We rent welding cells to steel fabricators, who run them hard and send them back knocked about. We want a floor-standing six-axis robot arm for arc welding that runs from the control cabinets we already own.

1. Volume is 300 arms a year, at no more than €9,000 each to build, without the cabinet.
2. Payload is 6 kg, with its centre of mass up to 120 mm in front of the tool face and 80 mm off its axis. Reach is 1412 mm, from the first axis to the wrist centre.
3. The arm also carries our wire feeder, up to 8 kg. Its bracket has four M8 holes, 100 x 50 mm.
4. It swings through at least 300 degrees. Short moves between welds run at 150 deg/s or more on the first three axes, and 300 deg/s or more on the wrist axes.
5. It returns to a point within ±0.1 mm.
6. It weighs no more than 160 kg and lifts on one crane hook. Foot and connections fit a 600 x 400 mm pallet plate, cabinet cables not counted.
7. Our floor plates have four M16 anchors on a 300 mm square, and two 10 mm dowels 250 mm apart, 10 mm outside one side of that square.
8. Our torch mounts use six M4 screws on a 36 mm circle, a 3 mm pin on the same circle 20 degrees from a screw, and an 11 mm centring recess.
9. The cabinets give three-phase 220 V for 3.65 kW of motors, through two size 16B connectors with female contacts.
10. Protection is IP54, among spatter and grinding dust.
11. Customers tear off loose cables. Keep them inside the arm or close against it.
12. Running into the end of travel may spoil a cheap part, never a main link.
13. After a year in store without power, the arm still knows its position. Upkeep of that memory is done with the cabinet on and nothing live in reach.
14. A fitter can reset every axis to zero on site without measuring instruments.

---

**What the joints have to hold**

The worst case is the arm stretched level, with the torch load 225 mm beyond the wrist centre (90 mm to the tool face plus 120, and 80 off the axis) and the feeder on the elbow. Link masses are estimates: upper arm 16 kg, elbow 15, forearm 8, wrist 2.

| Axis | Load, N m | Rated / peak drive, N m |
|---|---|---|
| J1 | no weight; about 50 kg m² to swing | 385 / 1029 |
| J2 | (6×1.48 + 2×1.28 + 8×1.02 + 15×0.65 + 16×0.26 + 8×0.63) × 9.81 = 378 | 412 / 1029 |
| J3 | (6×0.89 + 2×0.69 + 8×0.43 + 15×0.06 + 8×0.04) × 9.81 = 112 | 167 / 412 |
| J4 | 6×9.81×0.225, and 1 for the wrist = 14 | 34 / 74 |
| J5 | the same lever = 14 | 16 / 35 |
| J6 | 6×9.81×0.08 = 4.7 | 5.4 / 18 |

**Getting 1412 mm from three lengths**

1. *J2 sits 160 mm ahead of J1.* The J1 motor stands on its own axis beside the shoulder ring. Ring radius 103 plus half the motor, 55, makes 158 mm, so 160 is about the least that works.
2. *The upper arm is 590 mm. The forearm runs 642 mm forward and 160 mm above J3.* The straight line from J3 to the wrist is 662 mm, and 160 + 590 + 662 = 1412. The rise lets the J4 reducer, 95 mm across, lie above the 150 mm elbow ring (48 + 75 = 123).
3. *The J3 motor sits at the elbow.* A parallel link could keep it down at the turret. The motor weighs 3.1 kg, so this would save only 3.1×9.81×0.59 = 18 N m of J2's 378, and it would add a rod, a crank and their bearings.
4. *There is one upper arm, on the far side.* The main bearings in the reducers carry the side load. A second arm would need outboard bearings, and would stand where the J2 motor lies.

**Drives that forgive rough customers**

5. *J1 to J3 use cycloidal reducers, 121 to 1.* Each contains the joint's bearing. J1 and J2 share one reducer size and one pinion, because the cost aim favours fewer kinds of part.
6. *Six M14 screws of class 12.9 hold each large output.* At 76 kN each, on a 48 mm radius with friction 0.15, they slip at 6×76×0.15×48 = 3280 N m, three times the peak torque. The J3 output has six M10 and slips at about 1200 N m. Spigots centre the outputs, and a dowel in a radial slot sets the angle.
7. *J4 to J6 use strain-wave units of 80, 80 and 50 to 1.* Belts and mitre gears come before the reducers, so their play is divided. A play of 0.1 mm at the mitre gears' 10 mm radius becomes 0.1/10/50 = 0.0002 rad at the flange, or 0.016 mm at 80 mm off axis.
8. *The J5 and J6 motors lie in the fork.* Motors in the elbow would need nested shafts through the forearm. The two weigh 1.3 kg and cost J3 only 1.3×9.81×0.5 = 6.4 N m. J6's belt passes J5, so the controller must correct J6 whenever J5 moves.

**Iron below, aluminium above**

9. *Base and turret are ductile iron.* They are stiff and cheap to cast, but whether the 160 kg limit leaves room for them is open until the arm is weighed.
10. *Upper arm, elbow housing and fork are A356 in temper T6.* The upper arm casting weighs about 9 kg. In iron it would gain about 15 kg and break the mass limit.
11. *All large links are sand-cast.* At 300 a year, dies for pieces this size would not pay back. Both fork covers are one casting, turned over for the second side.

**Cables across four moving joints**

12. *At J1 the two trunks lie in a rolling loop* in the ring-shaped room between pedestal and drum, 72 mm wide. An acetal shelf carries the upper run.
13. *At J2 and J3 the trunks cross on the far side near the axes*, and climb inside the hollow upper arm between them. Reducers and motors fill both axes, so no hollow way remains there.
14. *At J4 four torsion leads run through the hollow reducer and shaft.* They twist 140 degrees over 480 mm, or 292 degrees a metre, and are rated for 360. Nothing electrical passes J5 or J6.

**Crashes, storage and zero**

15. *J1 stops on a soft steel pin of 25 mm that bends.* It yields at about 29 kN and moves 11 mm between 171 and 176 degrees, which takes 330 J. J1's top speed is therefore set to 150 deg/s in the controller. The stretched arm then holds ½×50×2.62² = 172 J by estimate. The motor's push adds 1029×0.087 = 90 J, and its rotor, even with all 1.5 kg at the rim, ½×1.5×0.0275²×317² = 57 J, which makes 319 J. At J2's 198 deg/s the same sum would be about 490 J.
16. *J2 and J3 meet screwed-in polyurethane buffers, J4 a screwed-in dog, and J5 a pin in a polyurethane tube.*
17. *A 5.4 Ah lithium pack keeps the encoders' turn counts.* At 0.3 mA it lasts 5400/0.3 = 18,000 h, about two years. It plugs into a closed bay behind its own hatch, away from the sockets' terminals.
18. *Zero is set with pins and keys:* a 6 mm pin at J1, a 4 mm key at J2 to J4, and a two-pin gauge at J5. At J6 a second gauge is screwed to the tool flange, on its recess and pin hole, and a loose 3 mm pin is pushed up through it into the wrist's hole for the J5 gauge. A play of 0.1 mm there, 42 mm below the axis, is 0.1/42 = 0.0024 rad, or 0.14 degrees. The line on flange and nose serves only to find the place: half a millimetre by eye at its 22 mm radius is 1.3 degrees. Both gauges must come with the arm; neither is in the model yet.

**Making**

- Base, turret, upper arm, elbow housing, fork, connector box and cast covers: sand-cast with cores and drafted walls, then milled and drilled.
- Wrist body: milled from 6061 block.
- Lids, connector plate, bracket, motor plates and hanger: laser-cut sheet; only the bracket is bent.
- Shafts, journal, carrier, J4 pulley, spacers and flange: turned, then drilled or milled.
- Pinions: 16MnCr5, hobbed, hardened and ground.
- Gaskets: laser-cut from 1 mm NBR, squeezed to 0.8.
- Bought: motors with brakes and absolute encoders, reducers, belts, bearings, seals, sockets and cable entries.

**Assembly and service**

1. Fit the J1 reducer, motor, stop pin and cable hanger to the turret.
2. Clamp the J1 cables in their saddles, bring the base to the turret, and drive the six output screws from below through the pedestal.
3. Fit the J2 reducer and motor, then the upper arm.
4. Build the elbow on the bench with its J3 and J4 drives, and hang it on the arm.
5. Screw the fork to the J4 shaft through holes in the end of its slot, then plug them.
6. Fit wrist body, J5 and J6 drives, flange and belts.
7. Lay in the rest of the harness with its plugs on, and close the split entries round it.
8. Close the covers, fit connector box and battery, fill with grease, test and set the zeros.

Grease ports for J1 to J3 and the wrist gears are reached from outside. J1's spent grease drains through a hose to the side of the neck.

**Check against the brief**

1. Cost: not costed; quotes must be set against €9,000 before release. Sand castings, the shared J1/J2 reducer and the twin fork covers serve it.
2. Payload: not shown yet. Static torque puts J2 at 378 of 412 N m, J5 at 14 of 16 and J6 at 4.7 of 5.4. J2's margin is thin and rests on the estimated link masses, so these must be weighed and the sum redone with the guard under 11. Reach: met, 1412 mm.
3. Feeder: holes met, on four M8 bosses at 100 x 50 mm on the elbow; its 8 kg hangs on J2's sum above. Whether its body clears the upper arm and the cables at both ends of J3's travel is to be tested.
4. Travel and speed: met. J1 swings 340 degrees. Speeds are 150, 198 and 169 deg/s at J1 to J3, then 360, 360 and 600. Rated torque holds only to 118 deg/s at J1 and 149 at J2, so top speed is for short moves.
5. Repeatability: to be tested.
6. Mass: rated 160 kg, the limit itself, so the guards' weight must come off the castings; to be weighed. There is a lifting loop on the turret. With the arm upright the elbow stands above it, so the arm must first be swung clear of the sling; how level it then hangs is to be tested. A lifting pose with the centre of mass under the loop must be worked out from the weighed links, and the arm parked in it before it is unplugged. Floor size: met, 534 x 344 of 600 x 400 mm over the sockets.
7. Floor plate: met, with four 18 mm holes on a 300 mm square and two 10 H7 holes 250 mm apart, 10 mm outside it.
8. Torch mount: met, with six M4 on a 36 mm circle, a 3 H7 hole 20 degrees from one, and an 11 mm recess.
9. Cabinet: power and sockets met, with 3.65 kW of 220 V motors and two 16B sockets with male inserts. Whether it reads these encoders and can correct J6 for J5 must be asked of the buyer.
10. IP54: to be tested. Gaskets, O-rings, lip seals and a V-ring at J1 are there for it; the J1 and J2 motors, in the open, must be bought to IP54.
11. Cables: missed in part. They bow out beside the turret, to about 245 mm from the middle plane, and at J3, to about 218 mm. A sheet guard on the turret and one on the upper arm must enclose them; room beside the feeder, room for the bow at J3, which grows when the raised forearm brings its ends together, and the added mass are to be worked out.
12. Crash: to be tested. The J1 pin takes 330 J and may meet 319, so its margin is thin and rests on the estimated link masses; if the weighed links bring more, the pin must be thicker. What the stops of J2 to J5 must take is still to be worked out before release. Changing a bent J1 pin means lifting the turret off the base, and changing the J4 dog means taking off the fork. J6 has no stop.
13. Memory: met with a fresh pack, about two years against one. Unpowered time adds up, so a pack past half its charge must be changed, through its hatch with the cabinet on, before a year in store.
14. Zero: the marks and holes are there for pins, keys and two gauges, but the gauges must still be drawn. For J6 the torch must come off, and J5 must be set first, since J6's motor also turns with J5.

Two more points need watching. The M14 washers press on the upper arm at 275 MPa and the M10 at 226, which is high for this alloy, so loss of preload must be tested. The places of the large reducers' output screws and dowels must be confirmed with the supplier before patterns are made.

The guards called for under 11, the lifting pose under 6 and the gauges under 14 are not in the model that follows, and all hold up its release.

design.py (build123d, millimetres) builds the pieces and their assembly, and ends with product, the parts list, where each made piece names the folder of its shop programs. Its other words: bodies: what moves as one, the first standing still; joins: how the copies of a body hold; joints: a tree, each at 0 in the pose drawn; couples: gears, screws, belts and cables; cables: drawn only; order: each copy with the way it comes from, and how far; show: about six seconds of the product at work; stands: false if it is held, hung or bolted down; mounted: what a wall, door or bench holds; yearly: how many are made in a year; spec: the ratings, loads, sizes and flows of such a product; drives: what moves each axis; tools: tool points with their payload. Part 1 of 5:

FILE: design.py
"""Six-axis welding robot arm: 6 kg payload, 1412 mm reach, 160 kg."""

import math
from bisect import bisect
from dataclasses import dataclass, replace
from functools import cache
from itertools import accumulate

from build123d import *


# ---------------------------------------------------------------- axes
SHOULDER_OFFSET, SHOULDER_HEIGHT = 160, 450
UPPER_ARM = 590
ELBOW_RISE, FOREARM = 160, 642
WRIST_LENGTH = 90  # J5 to the tool face
SHOULDER = Vector(-SHOULDER_OFFSET, 0, SHOULDER_HEIGHT)
ELBOW = SHOULDER + (0, 0, UPPER_ARM)
WRIST = ELBOW + (-FOREARM, 0, ELBOW_RISE)

DRAFT = 1.3  # of the castings, degrees
FIT = 0.03  # play of a spigot in its H7 seat
BOND_GAP = 0.02  # of a pin that is set with retaining compound
LEAD_IN = 0.5
EDGE_BREAK = 0.3  # of the cut edges that a hand meets
CORED = 6  # how much smaller a seat is cast
LID = 4  # sheet of the lids
GASKET_SHEET, GASKET = 1, 0.8  # the rubber under them: free, and squeezed
ORING_CORD, ORING_GROOVE = 2, (1.35, 0.8)  # width and depth of a groove, in cords
PITCH = {3: 0.5, 4: 0.7, 5: 0.8, 6: 1, 8: 1.25, 10: 1.5, 14: 2}  # ISO metric coarse
CLEAR = {3: 3.4, 4: 4.5, 5: 5.5, 6: 6.6, 8: 9}  # ISO 273 medium
HARD_WASHER = {10: (10.5, 18, 1.6), 14: (15, 24, 2.5)}  # ISO 7092, 300 HV, under the screws on the reducers' outputs: bore, outside, thickness
HEAD = {3: 5.5, 4: 7, 5: 8.5, 6: 10, 8: 13, 10: 16, 14: 21}  # ISO 4762
MARK = (4, 5)  # width and depth of the zero marks; a 4 mm key enters both marks of an axis at its zero
X, Y, Z = Vector(1, 0, 0), Vector(0, 1, 0), Vector(0, 0, 1)
UNDER = Plane((0, 0, 0), X, -Z)
CUT = Mode.SUBTRACT


@dataclass(frozen=True)
class Cycloidal:
    """A two-stage cycloidal reducer; z runs from its output face toward the motor."""

    name: str
    output_d: float
    output_pcd: float
    output_screw: tuple  # size, length
    dowel: tuple  # in the output face: diameter, length, how far from the axis
    body_d: float
    flange_d: float
    flange: tuple  # its two faces
    flange_pcd: float
    flange_screw: tuple  # size, length
    length: float  # to the end of the case; the output stands 2 further
    motor_at: float
    module: float
    end_screw: tuple  # holds the pinion on the motor shaft
    grams: tuple  # case, output, crank

    @property
    def room(self):
        """Where its seat in a link ends."""
        return self.length + 4


@dataclass(frozen=True)
class Servo:
    """An AC servo motor; z runs from its flange face into the body."""

    name: str
    side: float
    pcd: float
    screw: int
    flange: float
    spigot: tuple  # diameter, height
    shaft: tuple  # diameter, length
    key: tuple  # width, length; none on a shaft with a flat
    ends: tuple  # of the stator housing, the brake and the encoder
    cap_d: float
    sockets: tuple  # power and encoder: diameter, how far from the axis, across, along
    grams: tuple  # stator housing, rotor, brake, encoder
    terminal_box: tuple = ()  # how far from the axis, width, from
    cord: float = ORING_CORD  # of the O-ring on its spigot, where it closes a grease chamber


# ---------------------------------------------------------------- bought drives
# The reducers have the catalogue outlines of RV-40E (190 x 76) and RV-20E (145 x 65).
RV40 = Cycloidal("cycloidal reducer RV-40E, 121 to 1, 412 N m", 135, 96, (14, 40), (10, 20, 55), 160, 190, (31, 55), 175, (8, 40), 74, 96, 0.9, (6, 55), (4750, 4130, 210))
RV20 = Cycloidal("cycloidal reducer RV-20E, 121 to 1, 167 N m", 105, 70, (10, 35), (8, 16, 41), 123, 145, (20, 40), 135, (6, 35), 63, 80, 0.7, (5, 55), (2270, 2200, 115))
OUTPUT_SCREW_ANGLES, OUTPUT_DOWEL_ANGLE = (58, 90, 122), 40
DOWEL_FLOAT = 0.5  # how far an output's dowel may lie in or out along its slot in the link
RV_NOSE, RV_BORE, RV_SCREWS, RV_PINS = 10, 34, 16, 40
PINION_TEETH, CRANK_TEETH, BACKLASH = 18, 54, 0.06
RV_RATIO = 1 + RV_PINS * CRANK_TEETH // PINION_TEETH
PINION_ROOM = (24, 8)  # for the head of its end screw
PINION_FACE, PINION_NECK_END, PINION_SLEEVE = (1, 13), 27, 32
PINION_RELIEF = (26, 3)  # at the floor of its bore, where the slotting tool and the wheel run out

SERVO_110 = Servo("AC servo motor 110 frame, 220 V 1.0 kW 4 N m, 0.7 N m/A, to 4500 rpm, 24 V brake, absolute encoder, with oil seal", 110, 130, 8, 12, (95, 5), (19, 55), (6, 25), (186, 234, 264), 84, ((24, 98, -20, 106), (22, 66, 0, 249)), (4200, 1500, 1000, 300), (78, 64, 92))
SERVO_130 = Servo("AC servo motor 130 frame, 220 V 1.5 kW 5 N m, 0.7 N m/A, to 4500 rpm, 24 V brake, absolute encoder, with oil seal", 130, 145, 8, 14, (110, 5), (19, 55), (6, 25), (125, 183, 224), 88, ((30, 96, 28, 150), (34, 84, 0, 203)), (5300, 2000, 1400, 300))
SERVO_80 = Servo("AC servo motor 80 frame, 220 V 750 W 2.39 N m, to 4500 rpm, 24 V brake, absolute encoder, with oil seal", 80, 90, 6, 8, (70, 3), (19, 35), (6, 20), (90, 126, 156), 66, ((20, 54, 0, 60), (14, 44, 0, 136)), (1700, 700, 550, 150), cord=1.5)
SERVO_60 = Servo("AC servo motor 60 frame, 220 V 200 W 0.64 N m, to 6000 rpm, 24 V brake, absolute encoder", 60, 70, 5, 7, (50, 3), (14, 30), (5, 16), (55, 80, 100), 54, ((14, 38, -12, 68), (12, 36, 10, 90)), (650, 250, 300, 100))
SERVO_40 = Servo("AC servo motor 40 frame, 220 V 100 W 0.32 N m, to 6000 rpm, 24 V brake, absolute encoder", 40, 46, 4, 5, (30, 2.5), (8, 25), (), (54, 78, 95), 36, ((10, 26, 6, 27), (9, 25, -6, 86)), (330, 120, 150, 60))
FLAT = 0.5  # depth of the flat on an 8 mm shaft

# ---------------------------------------------------------------- base
FOOT, FOOT_CORNER, FOOT_TOP = 344, 18, 27
FOOT_PAD, FOOT_RELIEF = 72, 4
ANCHOR_SPACING, DOWEL_SPACING, DOWEL_Y = 300, 250, -160
DRUM_R, DRUM_TOP, DRUM_BORE = 164, 168, 304
BASE_FLOOR, PEDESTAL_R, PEDESTAL_WALL = 16, 78, 12
J1_HEIGHT, OUTPUT_PLATE, OUTPUT_PILOT = 148, 21, 4
NECK_END, NECK_WIDTH, NECK_TOP = 249, 180, 124
TUNNEL = (156, 96, 28)  # width, height, corner
BOX_WIDTH, BOX_Z, BOX_DEPTH, BOX_WALL = 242, (4, 160), 74, 6
CONNECTOR_PLATE = 10  # thick enough for blind threads
STOP_TOOTH, CORBEL, CORBEL_Z = (127, 16, 160), 80, (128, 143)  # inner radius, width and top of the J1 stop, and the ledge that braces it
FLOOR_PAD, LOOP_R = (28, 32, 22), 100  # angle, width and top of the saddle's pad; radius of the J1 cable loop
SHELF_R, SHELF_SPAN, SHELF_Z, SHELF = (80, 123), (-66, 48), 123, 5  # the loop's upper run slides on it
SHELF_LUGS, SHELF_LUG_R, SHELF_LUG = (-60, 45), 135, 20  # angles, radius of the screws, width
EARTH_AT, EARTH_BOSS, EARTH_FACE = (134, -24), (18, 6), (20, 1.5)  # radius and angle; diameter and height of the boss, and of the cut that faces it
HOSE_Z, DRAIN_X = 70, 205  # the drain hose of J1 runs from the pedestal to the neck's far wall
ZERO_PIN, ZERO_PIN_AT, ZERO_RIB = 6, (119, 121), 32  # at J1's zero a pin drops through the turret into a rib of the drum

# ---------------------------------------------------------------- turret
SKIRT_R, SKIRT_BOTTOM, DECK_Z = 163, 170, (233, 241)
LIP_R, LIP_BOTTOM, CEILING, REDUCER_BOSS_R = (145, 150.5), 163, 222, 102
MOTOR_SEAT = 7
# The J1 stop is a soft steel pin that bends: 1300 N m on a 45 mm lever is 29 kN, which takes 330 J between 171 and 176 degrees. It is renewed after a crash
STOP_PIN, STOP_PIN_R, STOP_PIN_Z, STOP_BOSS = (25, 85), 131, (200, 232), 24
HANGER_ANGLE, HANGER_R, HANGER_WIDTH, HANGER, HANGER_BOSS_R = 50, (82, 142), 38, 6, 117  # holds the turret's end of the J1 cable loop
V_RING, V_GROOVE = (6.5, 8), 8  # height and fitted width of the J1 seal, width of its groove
WELL_R, WELL_TOP = (76, 84), 332
WELL_DRAIN, WELL_DRAIN_ANGLE, WELL_DRAIN_FALL = (8, 16), 130, 5  # diameter and length; it leads splash water from the J1 motor's well to the far side of the deck
RING_R, RING_MOUTH_R, RING_STEPS = 103, 94, ((101.2, 57), (99.6, 78))  # radius, up to y
COLUMN_Y, COLUMN_BACK = (-70, 44), -60
COLUMN_FRONT = ((-241, 295), (-230, 255), (-202, 208))
CHEEK_FLARE = ((-41, 445), (-52, 395), (-70.5, 352))
WINDOW_WIDTH, WINDOW_Z = 60, (295, 395)
BLOCK_X, BLOCK_Y = (-14, 64), (-118, 126)
BLOCK_BOSSES = ((8, 258), (46, 258), (8, 310), (46, 310))
DECK_SCREW, DECK_PLUGS = (85, -105), [(-85, -105), (-85, 105), (115, 72)]  # the screw's head stands beside the block
CABLE_BOX_END, CABLE_BOX_WIDTH, CABLE_BOX_Z = 245, 122, (186, 262)
CABLE_BOX_ROOM, CABLE_BOX_FLOOR = (104, 232, 94), 194
BLOCK_POCKETS = ((((-30, -88), (-9, -110), (53, -110), (53, -72), (-30, -72)), 323), (((-4, 72), (53, 72), (53, 109), (-4, 109)), 302),
                 (((111, -68), (111, -92), (120, -92), (127, -80), (127, -68)), 252))  # outline, top
BOSS_HOLLOW, PLUG_BLOCK_RIB = 12, 10  # behind each of the block's bosses, and under the plug block; both keep the cast wall even
ZERO_PAD = ((98, 130), (175, 203), 132)  # x, z, and how far to each side
FRONT_STOP, FRONT_STOP_SLANT, FRONT_STOP_LUG = Vector(-144, 116, 210), 21, (42, -95, 135)  # seat of the front J2 buffer; its lug's height, rear end and far side
REAR_STOP = Vector(30, 108, WELL_TOP - 4)

# ---------------------------------------------------------------- upper arm, from the J2 axis
OUTPUT_Y, HUB_FACE_Y, TONGUE_Y = 88, 80, 81
ARM_Y, PANEL_Y = (106, 146), 92
HUB_R, ARM_END_R, HUB_RECESS_R = (80, 68), (76, 59), (63, 46)  # at J2, at J3
ARM_WAIST = ((69, 180), (58, 480))
LEDGE_Z, ARM_WINDOW, ARM_WINDOW_Z = (134, 468), (60, 80), (225, 402)
ARM_ROOM_Z, ARM_SLOT, ARM_SLOT_Z, ARM_SLOT_X = (150, 452), (44, 70), (192, 336), -10
ARM_PAD_Z, ARM_WALL = (388, 448), 7
ARM_KNOB = ((66, 77), (89, 101), 24)  # on the front edge, above the hub: x, z, and how far from the inner face
J3_STOP_X, J3_STOP_Y, J3_STOP_Z = (-33, 21), 92.5, UPPER_ARM - 80  # a boss across the tongue carries both J3 buffers
SADDLE_PAD, SADDLE_Y, SADDLE_Z = (40, 32), 152, (0, 432)
CLIP_HOLES = [(hand * x, z) for x, z in ((45, 108), (42, 488)) for hand in (1, -1)]  # M8; they hold the casting on its fixture, and then the clips of the torch's hose

# ---------------------------------------------------------------- elbow, from the J3 axis
ELBOW_X, ELBOW_Y, ELBOW_TOP, ELBOW_KNEE = (-72, 92), (-90, 68), 224, 62
ELBOW_R, ELBOW_RING_R, ELBOW_WALL, COVER_WALL = 64, 75, 7, 4
SIDE_FACE_Y, BULGE_Y = -121, -168
BEVEL = ((SIDE_FACE_Y, 157), (-64, 207), (-18, ELBOW_TOP))  # y and z, from the side to the top
BULGE_FOOT = ((-58, 18), (-12, 69), (78, 67), (71, 20), (51, -34), (15, -59), (-26, -57), (-57, -22))
BULGE_BLEND = ((-62, 24), (-16, 77), (81, 75), (71, 20), (51, -34), (15, -59), (-26, -57), (-57, -22))  # where it runs out into the cover
BULGE_FACE = ((-46, 14), (-20, 44), (55, 43), (54, 6), (38, -32), (12, -55), (-22, -55), (-52, -24))
FRONT_BOX = (-96, 14, 76, 12)  # front, bottom, top, far end
TUBE_R, TUBE_BORE_R, TUBE_END, TUBE_FLARE = 63, 55, -259, 13
REAR_FACE, REAR_RIM = 89, 11
FRONT_LUG, LUG_Y = ((-56, 50), (-93, 50), (-93, 58), (-72, 94), (-56, 94)), (58, 99)  # meets the front J3 buffer
REAR_LUG = ((52, 56), (87, 67), (87, 83), (52, 83))
ZERO_LUG = (16, 79, (34, 77))  # width, outer radius and y of the lug with J3's zero mark
FEEDER_BOSSES, FEEDER_BOSS, FEEDER_Y = [(x, z) for x in (-45, 55) for z in (150, 200)], 22, 80  # M8, for a wire feeder of up to 8 kg
ELBOW_STUDS = [(-51, 86), (42, 86)]  # y and z of two holes in the front wall, which hold the casting on the mill and are plugged after
J3_PORT = Vector(69.5, 19, -15)  # the J3 grease port, in the back of the ring
J4_STOP_R, J4_GROOVE, J4_STOP_ANGLE = 51.5, (16, 9.5), 143  # a dog on the fork runs in a groove in the tube's end
BULKHEAD_X, J4_MOTOR, J4_PLATE = (-12, -2), Vector(39, -80, 100), 6
J4_BEARING, J4_SEAL = (60, 78, 10), (60, 80, 8)  # 6812 and its lip seal
J4_BEARING_X, J4_SHAFT_END, J3_PAD = -247, -265, 110

# hollow strain wave unit 20; z runs from the flange's rear face to the output
J4_OD, J4_FT, J4_PCD, J4_BODY, J4_DEPTH, J4_OUTZ = 95, 8, 84, 74, 25.5, 19
J4_L, J4_BORE, J4_SHAFT, J4_OUTD, J4_OPCD, J4_IND, J4_IPCD = 51.5, 21, 26, 62, 46, 34, 27.5
J4_INPUT_END = J4_OUTZ + 1 - J4_L
SLEEVE_D, SLEEVE_BORE, SLEEVE_SEAT = 19, 16, 20
J4_DOWEL, WRIST_DOWEL = (4, 10), (3, 8, 3)  # diameter, length, and how much of it stands out of the reducer

# ---------------------------------------------------------------- fork and wrist, from the wrist centre
CHEEK_R = 44
FORK_ROWS = ((-CHEEK_R, CHEEK_R, 66, 6), (8, CHEEK_R, 66, 6), (45, 51, 66.5, 6), (85, 57, 67, 6), (150, 60, 68, 6), (205, 59, 67.5, 5.5),
             (250, 56, 65.5, 4.3), (290, 55.5, 62, 3), (320, 59.5, 61.5, 2.3), (340, 62, 62, 2))  # x, half height, half width, fullness
COLLAR_X, COLLAR_WALL = (337, 381), 16
COLLAR_PAD = 58  # inside the collar, faced through its cable way for the heads of the screws
FORK_SEAM, FORK_WALL, FORK_SLOT, SLOT_END, SLOT_EDGE = 47, 6, 38, 75, 2.5
CHEEK_BORE, CHEEK_FLANGE, CHEEK_PCD = 62, (74, 3.5), 68
WRIST_MOTOR_Y, WRIST_MOTOR_Z, MOTOR_BARS, BAR_DEPTH, WRIST_PLATE = 34, 21.5, 33, 7, 5
LEAD_WEB_X, LEAD_WEB, LEAD_BOSS, COLLAR_WAY = (235, 245), 6, 32, 36  # the web that holds the wrist's leads, and their way through the collar
ACCESS_HOLE = 11  # in the end of the slot, in line with each screw of the collar
J5_STOP_X, J5_STOP_PIN, J5_STOP_TUBE = 58, (8, 90), (8.5, 20, 2 * FORK_SLOT - 0.4)  # the wrist meets it at 124 degrees either way
J5_GAUGE, J5_GAUGE_Y = (3, 4), (32.5, 41)  # holes under wrist and cheek, which a two-pin gauge enters at J5's zero; at J6's, a gauge on the tool flange is pinned into the wrist's
WRIST_R, WRIST_HALF, WRIST_FRONT, WRIST_BALL = 42, 36.5, 46, 61
J5_OUTPUT_Y, J5_OUTPUT_D, J5_OUTPUT_PCD, GEAR_ROOM_D, GEAR_ROOM_Y, GEAR_WAY = 18, 48, 34, 42, -11.5, 17
JOURNAL_FLANGE, JOURNAL_PCD, JOURNAL_Y = 60, 51, (20.5, 28, 33, 45.5)
GEAR_BEARING, GEAR_BEARING_AT, GEAR_SHAFT = (8, 19, 6), (23, 37), (7.6, 59.5)  # 698
CHEEK_BEARING = (30, 42, 7)  # 6806
GEAR_FLOAT, CHEEK_FLOAT = 0.05, 0.4  # end play of these bearings
MITRE_TEETH, MITRE_BACK, MITRE_KEY, MITRE_KEY_AT = 20, 20, (2, 8), 15  # module 1
GEAR_SPACER, GEAR_SEAL, WRIST_CORD = (8.1, 11), (10, 19, 7), 1.5
JOURNAL_RING, JOURNAL_RING_AT, NOSE_O_RING, WRIST_PORT_Y = 39, 24, 28, 4  # O-rings and grease ports of the gear room
NOSE_RING, NOSE_BODY, NOSE_PCD, NOSE_SPIGOT = (73, 7), (56, 34), 65, (38, 3)
TOOL_D, TOOL_THICK, TOOL_PCD, TOOL_SCREW_PCD, TOOL_RECESS = 44, 9, 36, 23, 11
J6_MARK = (1.5, 1)  # width and depth of the line on flange and nose


@dataclass(frozen=True)
class Belt:
    """A round-tooth belt over two equal pulleys."""

    pitch: int
    teeth: int  # of each pulley
    centres: float
    back: float
    land: float
    tooth: tuple  # half its outline
    groove: tuple  # width, depth
    width: float = 9

    @property
    def radius(self):
        return self.teeth * self.pitch / (2 * math.pi)


J4_BELT = Belt(5, 30, 100, 1.17, 0.57, ((0.58, 1.94), (1.07, 1.6), (1.44, 0.97), (1.7, 0)), (3.4, 2.2))
WRIST_BELT = Belt(3, 24, 141, 0.8, 0.38, ((0.35, 1.15), (0.65, 0.94), (0.88, 0.55), (1, 0)), (2.1, 1.3))
J4_BELT_X, WRIST_BELT_Y = 58, 54
WRIST_MOTOR_X = math.sqrt(WRIST_BELT.centres**2 - WRIST_MOTOR_Z**2)

# ---------------------------------------------------------------- electrical fittings
BOARD, BOARD_HOLES, BOARD_AT, STANDOFF, STANDOFF_STUD = (80, 50, 1.6), (70, 40), (62, 112), 8, 6
BOARD_INLET, BOARD_OUTLET, PLUG_PITCH = (-8, -17), (0, 17), 2.5  # JST XH
SOCKET, SOCKET_CUTOUT, SOCKET_SCREWS, SOCKET_AT = (43, 113, 27), (35, 86), (32, 103), ((-76, 82), (-6, 82))  # size 16B, 57 over its locks
SOCKET_PIN, SOCKET_GRID = (2.5, 8), (7, 8, 4, 8)  # diameter and length of a contact; their pitches and counts
BATTERY, BATTERY_AT, BATTERY_WINDOW, BATTERY_SCREWS = (52, 30, 15), (68, 50), (66, 33), [(-38, 0), (38, 0)]
HATCH, HATCH_SCREWS, BATTERY_BAY = (86, 53), (76, 43), 7.5
BATTERY_PINS, BATTERY_PIN = [(7, -9), (-3, -9)], (2, 5, 3)  # off the middle, which keys the pack; diameter, length in the pack, and of the tail
ENTRY, ENTRY_WINDOW, ENTRY_SCREWS, ENTRY_SEAT = (80, 43, 17), (52, 35), (70, 32), 12  # split cable entry frame, size 6B
TRUNK_PLUG, LEAD_PLUG, TRUNK_PITCH, LEAD_PITCH = (22, 20), (11, 12), 24, 13  # diameter and length of the plugs, and their spacing
TURRET_BLOCK, TURRET_BLOCK_AT = (50, 54, 48), Vector(200, -6, 202)
ELBOW_BLOCK, ELBOW_BLOCK_AT, WRIST_HOOD = (90, 40, 24), Vector(BULKHEAD_X[1], 10, 105), (16, 18)
POWER_TRUNK, TRUNK, DRAIN_HOSE, MOTOR_LEADS = 14.5, 12, 8, (8, 6, 8, 6)
SADDLE, SADDLE_SCREWS, SADDLE_RIM, SADDLE_GRIP = (30, 19), [(0, -8), (0, 8)], 2.5, 0.4  # length and height; it squeezes each trunk by the last
LOOP_GROOVES, ARM_GROOVES = ((-10, 12, TRUNK), (12, 16, POWER_TRUNK)), ((-10, 12, TRUNK), (10, 12, TRUNK))  # place, width, cable
LEAD_WAY, LEAD_SPACING, WRIST_LEAD = 20, 6.4, 5  # the four leads of the wrist motors pass the fork's web
GROMMET_RIM, GROMMET_LINING = (2.5, 2), 3  # overlap and thickness of each rim

# ---------------------------------------------------------------- stops and seals
J2_BUFFER, J3_BUFFER, J4_DOG = (32, 32, 10, 14), (25, 25, 8, 12), (14, 10, 8, 12)  # diameter, height, thread, its length
PLUG_SEAL = (10.2, 14, 1)  # bore, outside, thickness
TOOTHED = {4: (4.3, 8, 0.5), 6: (6.4, 11, 0.7)}  # DIN 6798 A, likewise


# ================================================================ features
def facing(origin, z, x=None):
    """A plane whose z points the given way."""
    return Plane(origin, x or (Y if abs(Vector(z).X) > 0.9 else X), z)


def side(y=0.0):
    """The plane at y, drawn in x and z."""
    return Plane.XZ.offset(-y)


def ring(pcd, count, start=0.0):
    return [(pcd / 2 * math.cos(a), pcd / 2 * math.sin(a)) for a in (math.radians(start + 360 * k / count) for k in range(count))]


def polar(radius, angle):
    return ring(2 * radius, 1, angle)[0]


def radial(angle, z):
    """The level plane whose x points away from J1 at that angle."""
    return Plane(Z * z, X.rotate(Axis.Z, angle), Z)


def corners(width, height, centre=(0, 0)):
    return [(centre[0] + u * width / 2, centre[1] + v * height / 2) for u, v in ((1, 1), (-1, 1), (-1, -1), (1, -1))]


def outline(points, radius=0.0, plane=Plane.XY):
    """A polygon with rounded corners."""
    area = sum(a[0] * b[1] - a[1] * b[0] for a, b in zip(points, [*points[1:], points[0]]))
    with BuildSketch() as shape:
        Polygon(*(points if area > 0 else points[::-1]), align=None)
        if radius:
            fillet(shape.vertices(), radius)
    return plane * shape.sketch.face()


def panel(u, v, radius=0.0, plane=Plane.XY):
    """A rectangle between two pairs of limits."""
    return outline([(u[0], v[0]), (u[1], v[0]), (u[1], v[1]), (u[0], v[1])], radius, plane)


def disc(d, at=(0, 0), plane=Plane.XY):
    return Face(Wire.make_circle(d / 2, plane.shift_origin(plane.from_local_coords(tuple(at)))))


def arc_band(radius, width, start, end):
    """A curved slot about the origin, between the angles of its round ends' centres."""
    with BuildSketch() as band:
        Circle(radius + width / 2)
        Circle(radius - width / 2, mode=CUT)
        add(outline([(0, 0), *(polar(3 * radius, start + (end - start) * k / 4) for k in range(5))]), mode=Mode.INTERSECT)
        with Locations(polar(radius, start), polar(radius, end)):
            Circle(width / 2)
    return band.sketch.face()


def rod(d, start, end, plane=Plane.XY, mode=Mode.ADD):
    """A cylinder on the plane's z axis."""
    extrude(disc(d, plane=plane.offset(min(start, end))), abs(end - start), mode=mode)


def slab(x, y, z, mode=Mode.ADD):
    extrude(panel(x, y, plane=Plane.XY.offset(z[0])), z[1] - z[0], mode=mode)


def turned(profile, plane=Plane.XY, mode=Mode.ADD, radius=0.0):
    """A profile of (radius, z), revolved about the plane's z axis."""
    revolve(outline(profile, radius, Plane(plane.origin, plane.x_dir, -plane.y_dir)), Axis(plane.origin, plane.z_dir), mode=mode)


def seat(plane, d, depth, lead=LEAD_IN):
    """A bore below the plane, with a lead-in."""
    turned([(0, -depth), (d / 2, -depth), (d / 2, -lead), (d / 2 + lead, 0), (0, 0)], plane, CUT)


def drawn(face, depth, edge=0.0, taper=DRAFT):
    """A cast prism that narrows away from its face and ends with a rounded edge."""
    with BuildPart() as prism:
        extrude(face, depth, taper=taper)
        if edge:
            fillet(prism.faces().sort_by(Axis((0, 0, 0), face.normal_at()))[-1].edges(), edge)
    return prism.part


def parted(face, near, far, edge=0.0):
    """A cast prism along y, drawn both ways from the parting at y = 0."""
    with BuildPart() as prism:
        if near:
            add(drawn(face, near, edge))
        if far:
            add(drawn(face, far, edge).mirror(Plane.XZ))
    return prism.part


def on_draft(at, way, rise):
    """The plane of a cast wall that faces the given way, but leans back toward rise by the draft."""
    return Plane(at, z_dir=way + rise * math.tan(math.radians(DRAFT)))


def tangent(centre, radius, point, hand):
    """Where a line from the point touches the circle."""
    u, v = point[0] - centre[0], point[1] - centre[1]
    a = math.atan2(v, u) + hand * math.acos(radius / math.hypot(u, v))
    return centre[0] + radius * math.cos(a), centre[1] + radius * math.sin(a)


@dataclass(frozen=True)
class Holes:
    """A pattern of holes below a plane; the screws, the threads and the machines' programs all follow from it."""

    face: Plane
    at: list
    d: float
    depth: float
    pitch: float = 0  # tapped
    through: float = 0  # a tapped hole's drill goes on to this depth
    sink: tuple = ()  # counterbore above the plane: diameter, height
    reamed: bool = False
    blind: bool = False  # of a plain hole
    cone: float = 0  # diameter of a 90 degree countersink

    @property
    def drill(self):
        return round(self.d - self.pitch + 0.001, 1) if self.pitch else self.d - 0.2 * self.reamed

    @property
    def drilled(self):
        return self.through or self.depth + 3 * self.pitch + (1 if self.reamed and self.blind else 0)

    def planes(self, above=0.0):
        return [Plane(self.face.from_local_coords((*p, above)), self.face.x_dir, self.face.z_dir) for p in self.at]

    def seats(self, above=0.0, on=Location()):
        return [on * p.location for p in self.planes(above)]

    def threads(self):
        return [{"male": False, "d": self.d, "pitch": self.pitch, "from": p.origin, "to": p.origin - p.z_dir * self.depth} for p in self.planes()]


def tapped(face, at, size, depth, through=0.0, pitch=0.0):
    return Holes(face, at, size, depth, pitch or PITCH[size], through)


def clearance(face, at, size, depth, sink=()):
    return Holes(face, at, CLEAR[size], depth, sink=sink)


def dowel_hole(face, at, d, inside):
    """H7, for a pin that reaches so far into it."""
    return Holes(face, at, d, inside + 0.3, reamed=True, blind=True)


def jig_dowel_hole(face, at, d, inside):
    """The same from a drill jig, whose reamer follows the drill to its end."""
    holes = dowel_hole(face, at, d, inside)
    return replace(holes, through=holes.depth)


def dowel_slot(dowel):
    """The floor of a radial slot, H7 across: the spigot alone centres a reducer's output, and the dowel only clocks it."""
    (u, v), = dowel.at
    with BuildSketch() as slot:
        with Locations((u, v)):
            SlotCenterToCenter(2 * DOWEL_FLOAT, dowel.d, rotation=math.degrees(math.atan2(v, u)))
    return dowel.face.offset(-dowel.depth) * slot.sketch.face()


def cut_slot(dowel):
    extrude(dowel_slot(dowel), dowel.depth, dir=dowel.face.z_dir, mode=CUT)


def earth_point(top, at):
    """On a boss, spot-faced to bare metal and kept free of paint."""
    return replace(tapped(top.offset(-EARTH_FACE[1]), [at], 6, 11), sink=(EARTH_FACE[0], EARTH_FACE[1] + 1))


def buffer_hole(face, size):
    return tapped(face, [(0, 0)], size[2], size[3] + 2)


def entry_screws(face, depth=9.5, through=0.0):
    return tapped(face, corners(*ENTRY_SCREWS), 4, depth, through)


def entry_window(face):
    return outline(corners(*ENTRY_WINDOW), 4, face)


@dataclass(frozen=True)
class Mark:
    """A milled slot below a plane, from its origin along its x."""

    face: Plane
    length: float
    size: tuple = MARK


def notch(*marks):
    for mark in marks:
        with BuildSketch(mark.face.offset(1)) as slot:
            with Locations((mark.length / 2, 0)):
                SlotCenterToCenter(mark.length, mark.size[0])
        extrude(slot.sketch, -mark.size[1] - 1, mode=CUT)


def radial_thread(size, bore, outside, z, way=X):
    return Holes(Plane(way * outside + Z * z, Z, way), [(0, 0)], size, outside - bore + 1, PITCH[size], outside - bore + 1)


def drill(*patterns):
    tools = []
    for holes in patterns:
        for p in holes.planes():
            tool = Solid.make_cylinder(holes.d / 2, holes.depth + 1, p.offset(-holes.depth))
            if holes.drilled > holes.depth:
                tool += Solid.make_cylinder(holes.drill / 2, holes.drilled, p.offset(-holes.drilled))
            if holes.sink:
                tool += Solid.make_cylinder(holes.sink[0] / 2, holes.sink[1], p)
            if holes.cone:
                tool += Solid.make_cone(0, holes.cone / 2, holes.cone / 2, p.offset(-holes.cone / 2))
            tools.append(tool)
    add(tools, mode=CUT)


def flange_circle(rv):
    return ring(rv.flange_pcd, RV_SCREWS, 180 / RV_SCREWS)


def output_circle(rv):
    """Three screws on each side, between the two crank gears."""
    return [p for start in OUTPUT_SCREW_ANGLES for p in ring(rv.output_pcd, 2, start)]


def crank_radius(rv):
    return rv.module * (PINION_TEETH + CRANK_TEETH) / 2


def motor_circle(motor):
    return ring(motor.pcd, 2 if motor is SERVO_40 else 4, 45)


def flange_diagonal(motor):
    return motor.pcd + HEAD[motor.screw] + 2


def grease_port(face, at, through):
    return tapped(face, [at], 10, 10, through, 1)  # for DIN 908 M10x1


def gland_port(face, depth):
    return tapped(face, [(0, 0)], 16, depth, depth, 1.5)  # M16x1.5


def output_dowel(rv, face, hand=1):
    return jig_dowel_hole(face, [polar(rv.dowel[2], hand * OUTPUT_DOWEL_ANGLE)], rv.dowel[0], rv.dowel[1] / 2)


def output_holes(rv, unit):
    """What a link needs to be screwed to a reducer's output."""
    back, (bore, outside, _) = Plane(unit.offset(-OUTPUT_PLATE).origin, unit.x_dir, -unit.z_dir), HARD_WASHER[rv.output_screw[0]]
    return {"screws": Holes(back, output_circle(rv), bore, OUTPUT_PLATE, sink=(outside + 1, 5)),
            "grease": replace(grease_port(back, (crank_radius(rv), 0), OUTPUT_PLATE), sink=(16, 5))}


def output_seat(rv, unit, pilot):
    seat(unit.offset(pilot), rv.output_d + FIT, pilot)
    rod(PINION_ROOM[0], -PINION_ROOM[1], 0, unit, CUT)
    cut_slot(output_dowel(rv, unit))


def case_holes(rv, motor, unit):
    """What a link needs to carry a reducer's case and its motor."""
    flange, pad = Plane(unit.offset(rv.flange[1]).origin, unit.x_dir, -unit.z_dir), unit.offset(rv.motor_at)
    wall, (size, length) = rv.motor_at - rv.room, rv.flange_screw
    return {"case": tapped(flange, flange_circle(rv), size, length - rv.flange[1] + rv.flange[0] + 2), "motor": tapped(pad, motor_circle(motor), motor.screw, wall, wall)}


def pad_port(motor, unit):
    return grease_port(unit.offset(RV40.motor_at), (0, motor.side / 2 + 8), RV40.motor_at - RV40.room)


def oring_groove(cord=ORING_CORD):
    return tuple(cord * share for share in ORING_GROOVE)


def spigot_groove(rv, motor):
    """Diameter and floor of the step that takes the O-ring on a motor's spigot."""
    width, depth = oring_groove(motor.cord)
    return motor.spigot[0] + 2 * width, rv.motor_at - depth


def case_seat(rv, motor, unit):
    seat(Plane(unit.offset(rv.flange[1]).origin, unit.x_dir, -unit.z_dir), rv.body_d + FIT, rv.room - rv.flange[1], 1)
    rod(motor.spigot[0] + FIT, rv.length, rv.motor_at, unit, CUT)
    rod(*spigot_groove(rv, motor), rv.motor_at, unit, CUT)


# ================================================================ base
J1_UNIT = Plane.XY.offset(J1_HEIGHT)
NECK_FACE = facing((NECK_END, 0, 0), X)
TUNNEL_Z = BASE_FLOOR + TUNNEL[1] / 2
NECK_SCREWS = corners(154, 86, (0, TUNNEL_Z))
PAD_TOP, EARTH_TOP = radial(FLOOR_PAD[0], FLOOR_PAD[2]), Plane.XY.offset(BASE_FLOOR + EARTH_BOSS[1])
NECK_WALL = NECK_WIDTH / 2 - (HOSE_Z - FOOT_RELIEF) * math.tan(math.radians(DRAFT))
SHELF_SCREWS = [polar(SHELF_LUG_R, angle) for angle in SHELF_LUGS]
BASE_HOLES = {
    "anchors": Holes(Plane.XY.offset(FOOT_TOP - 2), corners(ANCHOR_SPACING, ANCHOR_SPACING), 18, FOOT_TOP - 2, sink=(32, 3)),  # for M16 anchors
    "dowels": Holes(Plane.XY.offset(FOOT_TOP), [(-DOWEL_SPACING / 2, DOWEL_Y), (DOWEL_SPACING / 2, DOWEL_Y)], 10, FOOT_TOP, reamed=True),  # 10 H7
    "floor": tapped(facing(Z * FOOT_RELIEF, -Z), ring(240, 4, 45), 10, BASE_FLOOR - FOOT_RELIEF, BASE_FLOOR - FOOT_RELIEF, 1),  # hold the casting on the mill, and are plugged after
    "saddle": tapped(PAD_TOP, [(LOOP_R + u, v) for u, v in SADDLE_SCREWS], 5, 12.5),
    "shelf": tapped(Plane.XY.offset(SHELF_Z), SHELF_SCREWS, 5, 12),
    "earth": earth_point(EARTH_TOP, polar(*EARTH_AT)),
    "hose": gland_port(facing((PEDESTAL_R, 0, HOSE_Z), X), PEDESTAL_WALL + 1),
    "drain": gland_port(on_draft((DRAIN_X, NECK_WALL, HOSE_Z), Y, Z), NECK_WALL - TUNNEL[0] / 2 + 1),
    "zero": dowel_hole(Plane.XY.offset(DRUM_TOP), [ZERO_PIN_AT], ZERO_PIN, 12),
    "neck": tapped(NECK_FACE, NECK_SCREWS, 6, 14),
    **output_holes(RV40, J1_UNIT),
}


@cache
def base_body(stock=0.0):
    with BuildPart() as body:
        parting, half = Plane.XY.offset(FOOT_RELIEF), (-FOOT / 2, FOOT / 2)
        add(drawn(disc(2 * DRUM_R, plane=Plane(parting.origin, Y, Z)), DRUM_TOP - FOOT_RELIEF + stock))
        add(drawn(panel((100, NECK_END + 20), (-NECK_WIDTH / 2, NECK_WIDTH / 2), plane=parting), NECK_TOP - FOOT_RELIEF, 12))
        fillet(body.edges(Select.NEW), 6)
        add(drawn(panel(half, half, FOOT_CORNER, parting), FOOT_TOP - FOOT_RELIEF, 2))
        fillet([e for e in body.edges(Select.NEW).filter_by(GeomType.CIRCLE) if e.radius > DRUM_R / 2], 4)
        split(bisect_by=NECK_FACE.offset(stock), keep=Keep.BOTTOM)
        add(drawn(disc(ZERO_RIB, ZERO_PIN_AT, parting), DRUM_TOP - FOOT_RELIEF + stock))
        with BuildSketch(parting):  # pads
            with Locations(*corners(FOOT - FOOT_PAD, FOOT - FOOT_PAD)):
                RectangleRounded(FOOT_PAD, FOOT_PAD, FOOT_CORNER)
        extrude(amount=-FOOT_RELIEF - stock)
    return body.part


def tunnel_outline(plane=Plane.XY):
    return panel((-TUNNEL[0] / 2, TUNNEL[0] / 2), (BASE_FLOOR + 1, BASE_FLOOR + TUNNEL[1]), TUNNEL[2], plane)


@cache
def base_room(stock=0.0):
    """The ring-shaped room for the cable loop, and its way to the connector box."""
    with BuildPart() as room:
        wall, rim, top = DRUM_BORE / 2 - 2, J1_HEIGHT + OUTPUT_PILOT, DRUM_TOP + 3
        turned([(PEDESTAL_R, BASE_FLOOR), (wall, BASE_FLOOR), (wall, top + 6), (PEDESTAL_R, top + 6)], radius=5)
        rod(2 * PEDESTAL_R + 20, rim, top + 6)
        rod(2 * PEDESTAL_R - 0.2, rim - 1, rim + stock, mode=CUT)
        extrude(tunnel_outline(NECK_FACE.offset(5)), 120 - NECK_END - 5)
        slab((STOP_TOOTH[0], DRUM_R), (-STOP_TOOTH[1] / 2, STOP_TOOTH[1] / 2), (CORBEL_Z[0], STOP_TOOTH[2]), CUT)
        slab((STOP_TOOTH[0], DRUM_R), (-CORBEL / 2, CORBEL / 2), CORBEL_Z, CUT)
        for angle in SHELF_LUGS:
            extrude(panel((SHELF_LUG_R - SHELF_LUG / 2, DRUM_R), (-SHELF_LUG / 2, SHELF_LUG / 2), 4, radial(angle, SHELF_Z)), -SHELF_LUG, mode=CUT)
        extrude(disc(EARTH_BOSS[0], polar(*EARTH_AT), EARTH_TOP), -BASE_FLOOR, mode=CUT)
        extrude(panel((PEDESTAL_R - 8, DRUM_R), (-FLOOR_PAD[1] / 2, FLOOR_PAD[1] / 2), plane=PAD_TOP), -FLOOR_PAD[2], mode=CUT)
    return room.part


def pedestal_room():
    return drawn(disc(2 * (PEDESTAL_R - PEDESTAL_WALL + 3), plane=Plane.XY.offset(FOOT_RELIEF)), J1_HEIGHT - OUTPUT_PLATE - 2 - FOOT_RELIEF, 5, 1.5)


def make_base():
    with BuildPart() as base:
        add(base_body())
        add([base_room(), pedestal_room()], mode=CUT)
        rod(DRUM_BORE, STOP_TOOTH[2] + 1, DRUM_TOP, mode=CUT)  # the turret's lip runs in here
        output_seat(RV40, J1_UNIT, OUTPUT_PILOT)
        drill(*BASE_HOLES.values())
    return base.part


def make_loop_shelf():
    """Carries the upper run of the J1 cable loop over the pedestal's hose and the lower run."""
    with BuildSketch() as shelf:
        add(arc_band(sum(SHELF_R) / 2, SHELF_R[1] - SHELF_R[0], *SHELF_SPAN))
        for angle in SHELF_LUGS:
            add(panel((LOOP_R, SHELF_LUG_R + 8), (-SHELF_LUG / 2, SHELF_LUG / 2), 4, radial(angle, 0)))
    return flat_piece(shelf.sketch, SHELF, clearance(Plane.XY.offset(SHELF), SHELF_SCREWS, 5, SHELF))


SADDLE_HOLES = clearance(Plane.XY.offset(SADDLE[1]), SADDLE_SCREWS, 5, SADDLE[1])


def saddle_span(grooves):
    (first, narrow, _), (last, wide, _) = grooves
    return first - narrow / 2 - SADDLE_RIM, last + wide / 2 + SADDLE_RIM


def saddle(grooves):
    """Two screws draw it down on its seat, and it grips a trunk in each groove."""
    length, height = SADDLE
    with BuildPart() as block:
        slab(saddle_span(grooves), (-length / 2, length / 2), (0, height))
        with BuildSketch(Plane.XZ):
            for u, width, d in grooves:
                with Locations((u, 0)):
                    SlotOverall(2 * (d - SADDLE_GRIP), width, rotation=90)
        extrude(amount=length, both=True, mode=CUT)
        drill(SADDLE_HOLES)
    return block.part


def make_loop_saddle():
    return saddle(LOOP_GROOVES)


def make_arm_saddle():
    return saddle(ARM_GROOVES)


BOX_FRONT = NECK_FACE.offset(GASKET)
BOX_BACK = BOX_FRONT.offset(BOX_DEPTH)
BOX_MIDDLE = sum(BOX_Z) / 2
BOX_SCREWS = [*corners(BOX_WIDTH - 18, BOX_Z[1] - BOX_Z[0] - 18, (0, BOX_MIDDLE)), (20, BOX_Z[0] + 9), (20, BOX_Z[1] - 9)]
BOX_HOLES = {"neck": clearance(BOX_FRONT.offset(BOX_WALL), NECK_SCREWS, 6, BOX_WALL), "plate": tapped(BOX_BACK, BOX_SCREWS, 5, 12)}


def box_outline(inset=0.0, plane=Plane.XY):
    return panel((inset - BOX_WIDTH / 2, BOX_WIDTH / 2 - inset), (BOX_Z[0] + inset, BOX_Z[1] - inset), max(9 - inset, 3), plane)


def box_opening(plane=Plane.XY):
    with BuildSketch() as opening:
        add(box_outline(BOX_WALL + 1))
        with Locations(*BOX_SCREWS):
            Circle(7.5, mode=CUT)
        fillet(opening.vertices(), 3)
    return plane * opening.sketch.face()


def box_body(stock=0.0):
    return drawn(-box_outline(plane=BOX_BACK.offset(stock)), BOX_DEPTH + stock, 3)


def box_room():
    with BuildPart() as room:
        add(drawn(-box_opening(BOX_BACK), BOX_DEPTH - BOX_WALL, 2))
        extrude(box_opening(BOX_BACK), 5)
        extrude(panel((-58, 58), (TUNNEL_Z - 42, TUNNEL_Z + 42), 20, BOX_FRONT), 10, both=True)  # cable way
    return room.part


def make_connector_box():
    with BuildPart() as box:
        add(box_body())
        add(box_room(), mode=CUT)
        drill(*BOX_HOLES.values())
    return box.part


# The flat pieces lie on z = 0 with their outer face up.
PLATE_FRAME = BOX_BACK.offset(GASKET)
OUTER = Plane.XY.offset(LID)
PLATE_OUTSIDE = Plane.XY.offset(CONNECTOR_PLATE)
PLATE_HOLES = {
    "rim": clearance(PLATE_OUTSIDE, BOX_SCREWS, 5, CONNECTOR_PLATE),
    "sockets": tapped(PLATE_OUTSIDE, [p for at in SOCKET_AT for p in corners(*SOCKET_SCREWS, at)], 4, 6.3),
    "board": tapped(UNDER, corners(*BOARD_HOLES, (BOARD_AT[0], -BOARD_AT[1])), 3, STANDOFF_STUD + 1),
    "battery": tapped(UNDER, [(BATTERY_AT[0] + u, v - BATTERY_AT[1]) for u, v in BATTERY_SCREWS], 3, 5),
    "hatch": tapped(PLATE_OUTSIDE, corners(*HATCH_SCREWS, BATTERY_AT), 4, 6.3),
}


def flat_piece(face, thickness, *patterns):
    with BuildPart() as piece:
        extrude(face, thickness)
        if patterns:
            drill(*patterns)
    return piece.part


def make_connector_plate():
    with BuildSketch() as plate:
        add(box_outline())
        with Locations(*SOCKET_AT):
            RectangleRounded(*SOCKET_CUTOUT, 3, mode=CUT)
        with Locations(BATTERY_AT):
            RectangleRounded(*BATTERY_WINDOW, 3, mode=CUT)
    return flat_piece(plate.sketch, CONNECTOR_PLATE, *PLATE_HOLES.values())


def gasket(outer, opening, holes):
    return flat_piece(outer - opening, GASKET_SHEET, holes)


HATCH_HOLES = clearance(OUTER, corners(*HATCH_SCREWS), 4, LID)


def make_battery_hatch():
    """The pack is changed from outside, with both cabinet cables left on."""
    return flat_piece(outline(corners(*HATCH), 5), LID, HATCH_HOLES)


def make_hatch_gasket():
    return flat_piece(outline(corners(*HATCH), 5), GASKET_SHEET, HATCH_HOLES)


def make_neck_gasket():
    outer = panel((4 - NECK_WIDTH / 2, NECK_WIDTH / 2 - 4), (FOOT_RELIEF + 4, NECK_TOP - 2), 11)
    return gasket(outer, tunnel_outline(), clearance(OUTER, NECK_SCREWS, 6, LID))


def rim_gasket(cover, seam):
    """Follows the rim of a cast cover, which stands one gasket off the seam."""
    return flat_piece(seam.to_local_coords(cover.faces().sort_by(Axis(seam.origin, seam.z_dir))[0]), GASKET_SHEET)


def make_connector_gasket():
    return gasket(box_outline(), box_opening(), PLATE_HOLES["rim"])


# ================================================================ turret
J2_UNIT = facing(SHOULDER + Y * OUTPUT_Y, -Y)
LID_FRAME = Plane.XY.offset(CABLE_BOX_Z[1] + GASKET)
LID_SCREWS = [(x, y) for x in (112, 168, 224) for y in (-53.5, 53.5)]
LID_ENTRY = Plane((122, TURRET_BLOCK_AT.Y, LID), Y, Z)  # for the leads of the J1 and J2 motors
TURRET_ENTRY = facing((TURRET_BLOCK_AT.X, CABLE_BOX_WIDTH / 2, 222), Y)  # for the arm's trunks
BLOCK_SCREWS = [(-17, 0), (17, 0)]
HANGER_FRAME = radial(HANGER_ANGLE, SKIRT_BOTTOM - HANGER)
HANGER_SCREWS = [((HANGER_BOSS_R + LIP_R[0]) / 2, v) for v in (-9, 9)]
FRONT_STOP_WAY = (-X).rotate(Axis.Y, FRONT_STOP_SLANT)
FRONT_LUG_X, SET_SCREW_WAY = -214, 52
J2_MARK = Mark(facing(SHOULDER + (0, RING_STEPS[1][1], RV40.flange_d / 2 - 1), Y, Z), 8)
WELL_DRAIN_WAY = X.rotate(Axis.Y, WELL_DRAIN_FALL).rotate(Axis.Z, WELL_DRAIN_ANGLE)
WELL_DRAIN_AT = Vector(*polar(flange_diagonal(SERVO_110) / 2, WELL_DRAIN_ANGLE), J1_HEIGHT + RV40.motor_at + WELL_DRAIN[0] / 2)  # it starts level with the motor's seat
J1_HOLES, J2_HOLES = case_holes(RV40, SERVO_110, J1_UNIT), case_holes(RV40, SERVO_130, J2_UNIT)
TURRET_HOLES = {
    **{f"J1 {name}": holes for name, holes in J1_HOLES.items()},
    **{f"J2 {name}": holes for name, holes in J2_HOLES.items()},
    "J2 through": replace(J2_HOLES["case"], at=flange_circle(RV40)[1::4], through=RV40.motor_at - RV40.flange[1]),
    "deck": tapped(Plane.XY.offset(DECK_Z[0] + 4), DECK_PLUGS, 8, 15, 15),  # hold the casting on the mill, and are plugged after
    "deck screw": replace(tapped(Plane.XY.offset(CEILING + 10), [DECK_SCREW], 8, 10, 10), sink=(HEAD[8] + 1, 5)),
    "J1 grease": pad_port(SERVO_110, J1_UNIT),
    "J2 grease": pad_port(SERVO_130, J2_UNIT),
    "drain": Holes(Plane(WELL_DRAIN_AT, z_dir=WELL_DRAIN_WAY).offset(WELL_DRAIN[1]), [(0, 0)], *WELL_DRAIN),
    "stop pin": Holes(facing(Z * STOP_PIN_Z[0], -Z), [(-STOP_PIN_R, 0)], STOP_PIN[0], STOP_PIN_Z[1] - STOP_PIN_Z[0], reamed=True, blind=True),
    "set screw": replace(tapped(facing((FRONT_LUG_X + SET_SCREW_WAY, 0, 208), -X), [(0, 0)], 6, 20, 20), sink=(CLEAR[6], SET_SCREW_WAY + 1)),  # holds that pin
    "hanger": tapped(Plane(Z * SKIRT_BOTTOM, HANGER_FRAME.x_dir, -Z), HANGER_SCREWS, 6, 12),
    "rear stop": replace(buffer_hole(Plane(REAR_STOP), J2_BUFFER), sink=(J2_BUFFER[0] + 1, 5)),
    "front stop": buffer_hole(on_draft(FRONT_STOP, FRONT_STOP_WAY, Y), J2_BUFFER),
    "zero": Holes(Plane.XY.offset(ZERO_PAD[1][1]), [ZERO_PIN_AT], ZERO_PIN, ZERO_PAD[1][1] - ZERO_PAD[1][0], reamed=True),
    "lid": tapped(Plane.XY.offset(CABLE_BOX_Z[1]), LID_SCREWS, 4, 10),
    "block": tapped(Plane(TURRET_BLOCK_AT), BLOCK_SCREWS, 4, 10),
    "bracket": tapped(facing((0, BLOCK_Y[1], 0), Y, -X), [(-8, 255), (-8, 305), (-40, 280)], 6, 12),
    "entry": entry_screws(TURRET_ENTRY),
}


def column_outline():
    centre, (first, *_, last) = (SHOULDER.X, SHOULDER.Z), COLUMN_FRONT
    front, back = tangent(centre, RING_R, first, -1), tangent(centre, RING_R, (COLUMN_BACK, last[1]), 1)
    with BuildSketch(side()) as column:
        with BuildLine():
            Polyline(front, *COLUMN_FRONT, (COLUMN_BACK, last[1]), back)
            ThreePointArc(back, (centre[0], centre[1] + RING_R), front)
        make_face()
        fillet([v for v in column.vertices() if first[1] + 1 > v.Y > last[1] + 1], 40)
    face = column.sketch.face()
    return face if face.normal_at().Y < 0 else -face

def front_stop_lug():
    """Its face is square to the upper arm when that has squeezed the buffer halfway."""
    (height, back, _), lean = FRONT_STOP_LUG, FRONT_STOP.Y * math.tan(math.radians(DRAFT))
    top, bottom = (FRONT_STOP + FRONT_STOP_WAY * lean + FRONT_STOP_WAY.cross(-Y) * (u * height / 2) for u in (1, -1))
    return outline([(top.X, top.Z), (bottom.X, bottom.Z), (back, bottom.Z), (back, top.Z)], 5, side())


@cache
def turret_body(stock=0.0):
    near, far = -COLUMN_Y[0], COLUMN_Y[1]
    with BuildPart() as column:
        add(parted(column_outline(), near, far, 3))
        with BuildSketch(Plane.YZ):  # the cheek flares out below the motor
            with BuildLine():
                flare = Spline(*CHEEK_FLARE, tangents=((0, -1), (-0.3, -1)))
                Polyline(flare @ 1, (-90, CHEEK_FLARE[-1][1]), (-90, 600), (CHEEK_FLARE[0][0], 600), flare @ 0)
            make_face()
        extrude(amount=-300, mode=CUT)
        rows = ((SHOULDER.X - RING_R, 440), *COLUMN_FRONT[:2], (COLUMN_FRONT[2][0] + 3, COLUMN_FRONT[2][1] - 5))
        loft([outline([(x - 12, -36), (x + 36, -76), (x - 12, -76)], plane=Plane.XY.offset(z)) for x, z in rows], mode=CUT)  # bevel of the front edge
    with BuildPart() as block:
        add(drawn(panel((COLUMN_BACK - 4, BLOCK_X[1]), (CEILING, WELL_TOP + 2), 8, side()), -BLOCK_Y[0], 3))
        extrude(outline([(COLUMN_BACK - 10, -60), (BLOCK_X[0] + 6, BLOCK_Y[0] - 6), (COLUMN_BACK - 10, BLOCK_Y[0] - 6)]), 400, mode=CUT)
        for at in BLOCK_BOSSES:
            add(drawn(disc(24, at, side(BLOCK_Y[0])), 8, 2, 5))
    with BuildPart() as loop:  # for lifting
        add(parted(outline([(-195, 537), (-82, 587), (-57, 567), (-57.5, 480), (-110, 480)], 18, side()), 8, 8, 3))
        extrude(outline([(-150, 542), (-83, 573), (-70, 562), (-70, 492), (-130, 500)], 9, side(9)), 18, mode=CUT)
    with BuildPart() as body:
        with BuildSketch(Plane.XZ) as deck:
            Polygon((0, SKIRT_BOTTOM), (SKIRT_R, SKIRT_BOTTOM), (SKIRT_R, DECK_Z[0]), (WELL_R[1], DECK_Z[1]), (WELL_R[1], WELL_TOP - 1), (WELL_R[0] - 4, WELL_TOP + 1), (0, WELL_TOP + 1), align=None)
            fillet([v for v in deck.vertices() if DECK_Z[0] - 1 < v.Y < DECK_Z[1] + 1], 6)
        revolve(axis=Axis.Z)
        add(column.part)
        fillet([e for e in body.edges(Select.NEW) if e.bounding_box().max.Y < COLUMN_Y[0] + 10], 3)
        add([block.part, loop.part])
        for radius, end in RING_STEPS:  # shrouds the J2 reducer
            add(drawn(disc(2 * radius, plane=facing(SHOULDER + Y * (far - 3), Y)), end - far + 3))
        add(parted(panel(BLOCK_X, (CEILING, WELL_TOP), 8, side()), 0, BLOCK_Y[1], 3))  # carries the rear J2 stop and the cable bracket
        add(parted(front_stop_lug(), 0, FRONT_STOP_LUG[2], 1.5))
        add(parted(panel((FRONT_LUG_X, -150), (178, 226), 6, side()), 17, 17, 4))
        add(parted(panel((8, 46), (175, 213), 9, side()), SKIRT_R + 9, 0, 4))
        add(parted(panel(*ZERO_PAD[:2], 8, side()), ZERO_PAD[2], ZERO_PAD[2], 4))
        add(parted(panel((102, 136), (CEILING, CABLE_BOX_Z[1] - 2), 7, side()), 100, 0, 4))
        add(parted(panel((70, CABLE_BOX_END), (CABLE_BOX_Z[0], CABLE_BOX_Z[1] + 3), 4, side()), CABLE_BOX_WIDTH / 2, CABLE_BOX_WIDTH / 2, 2))
        rod(2 * LIP_R[1] + 2 * stock, LIP_BOTTOM - stock, SKIRT_BOTTOM)  # labyrinth lip
        if stock:
            rod(2 * SKIRT_R, SKIRT_BOTTOM - stock, SKIRT_BOTTOM)
    return body.part


def motor_pad(motor, unit):
    """The ring that a motor's flange bears on."""
    face = unit.offset(RV40.motor_at)
    return disc(flange_diagonal(motor) + 1, plane=face) - disc(motor.spigot[0] - CORED, plane=face)


def motor_way(motor, unit):
    """Cast wide, but for the short seat of the motor's spigot."""
    rod(motor.spigot[0] + 3, RV40.length, RV40.motor_at - MOTOR_SEAT, unit)
    rod(motor.spigot[0] - CORED, RV40.length, RV40.motor_at + 9, unit)


@cache
def turret_rooms(stock=0.0):
    """What the cores leave hollow, less the stock that is machined away but for mouth, window and well."""
    rv, (start, end, width) = RV40, CABLE_BOX_ROOM
    with BuildPart() as pockets:  # in the blocks beside the well and the cable box
        for points, top in BLOCK_POCKETS:
            extrude(outline(points, 5, Plane.XY.offset(CEILING - 8)), top - CEILING + 8)
        for at in BLOCK_BOSSES:
            add(drawn(disc(BOSS_HOLLOW, at, side(BLOCK_Y[0] + 12)), 12, 2, 5))
        rod(2 * WELL_R[1], 0, WELL_TOP, mode=CUT)
        rod(2 * REDUCER_BOSS_R + 2, 0, CEILING + 10, mode=CUT)
    with BuildPart() as under:
        add(pockets.part)
        turned([(REDUCER_BOSS_R, 140), (LIP_R[0], 140), (LIP_R[0], CEILING), (REDUCER_BOSS_R, CEILING)], radius=5)
        rod(2 * REDUCER_BOSS_R + 20, 140, J1_HEIGHT + rv.flange[1] - stock)
        rod(rv.body_d - CORED, 140, J1_HEIGHT + rv.room)
        motor_way(SERVO_110, J1_UNIT)
        rod(2 * WELL_R[0], J1_HEIGHT + rv.motor_at, WELL_TOP + 6)
        if stock:
            extrude(motor_pad(SERVO_110, J1_UNIT), stock, mode=CUT)
        extrude(panel((-LIP_R[0] - 9, -REDUCER_BOSS_R + 1), (-STOP_BOSS, STOP_BOSS), plane=Plane.XY.offset(STOP_PIN_Z[0])), 30, mode=CUT)
        extrude(panel((HANGER_BOSS_R, LIP_R[0] + 9), (-HANGER_WIDTH / 2, HANGER_WIDTH / 2), 4, HANGER_FRAME.offset(HANGER - stock)), 24 + stock, mode=CUT)
        extrude(panel((start, end), (-width / 2, width / 2), 8, Plane.XY.offset(CABLE_BOX_FLOOR)), CABLE_BOX_Z[1] + 12 - CABLE_BOX_FLOOR)
        extrude(outline(corners(TURRET_BLOCK[0], PLUG_BLOCK_RIB), 4, Plane(TURRET_BLOCK_AT)), -10, mode=CUT)
        extrude(entry_window(TURRET_ENTRY.offset(5)), -30)
    with BuildPart() as shoulder:
        rod(rv.flange_d - 3, OUTPUT_Y - RING_STEPS[1][1] - 6, rv.flange[1] - stock, J2_UNIT)
        rod(rv.body_d - CORED, 20, rv.room, J2_UNIT)
        motor_way(SERVO_130, J2_UNIT)
        rod(2 * RING_MOUTH_R, rv.motor_at, OUTPUT_Y - COLUMN_Y[0] + 2, J2_UNIT)
        if stock:
            extrude(motor_pad(SERVO_130, J2_UNIT), stock, mode=CUT)
    with BuildPart() as column:
        extrude(outline([(-248, 410), (-231, 296), (-219, 256), (-200, 244), (-95, 244), (-95, 410)], 5, side(COLUMN_Y[1] - 9)), COLUMN_Y[1] + 27)
        extrude(outline([(-195, 244), (-95, 244), (-95, 345), (-195, 345), (-218, 362), (-210, 295)], 8, side()), -COLUMN_Y[0] - 10)
        rod(2 * RING_R, 0, 200, J2_UNIT, CUT)
    with BuildPart() as window:
        extrude(panel((-WINDOW_WIDTH / 2, WINDOW_WIDTH / 2), WINDOW_Z, 6, Plane.YZ.offset(-270)), 48)
        extrude(outline([(-245, WINDOW_Z[1] + 2), (-220, WINDOW_Z[1] - 31), (-220, WINDOW_Z[1] + 2)], plane=side()), WINDOW_WIDTH, both=True, mode=CUT)
    return under.part, shoulder.part, column.part + window.part
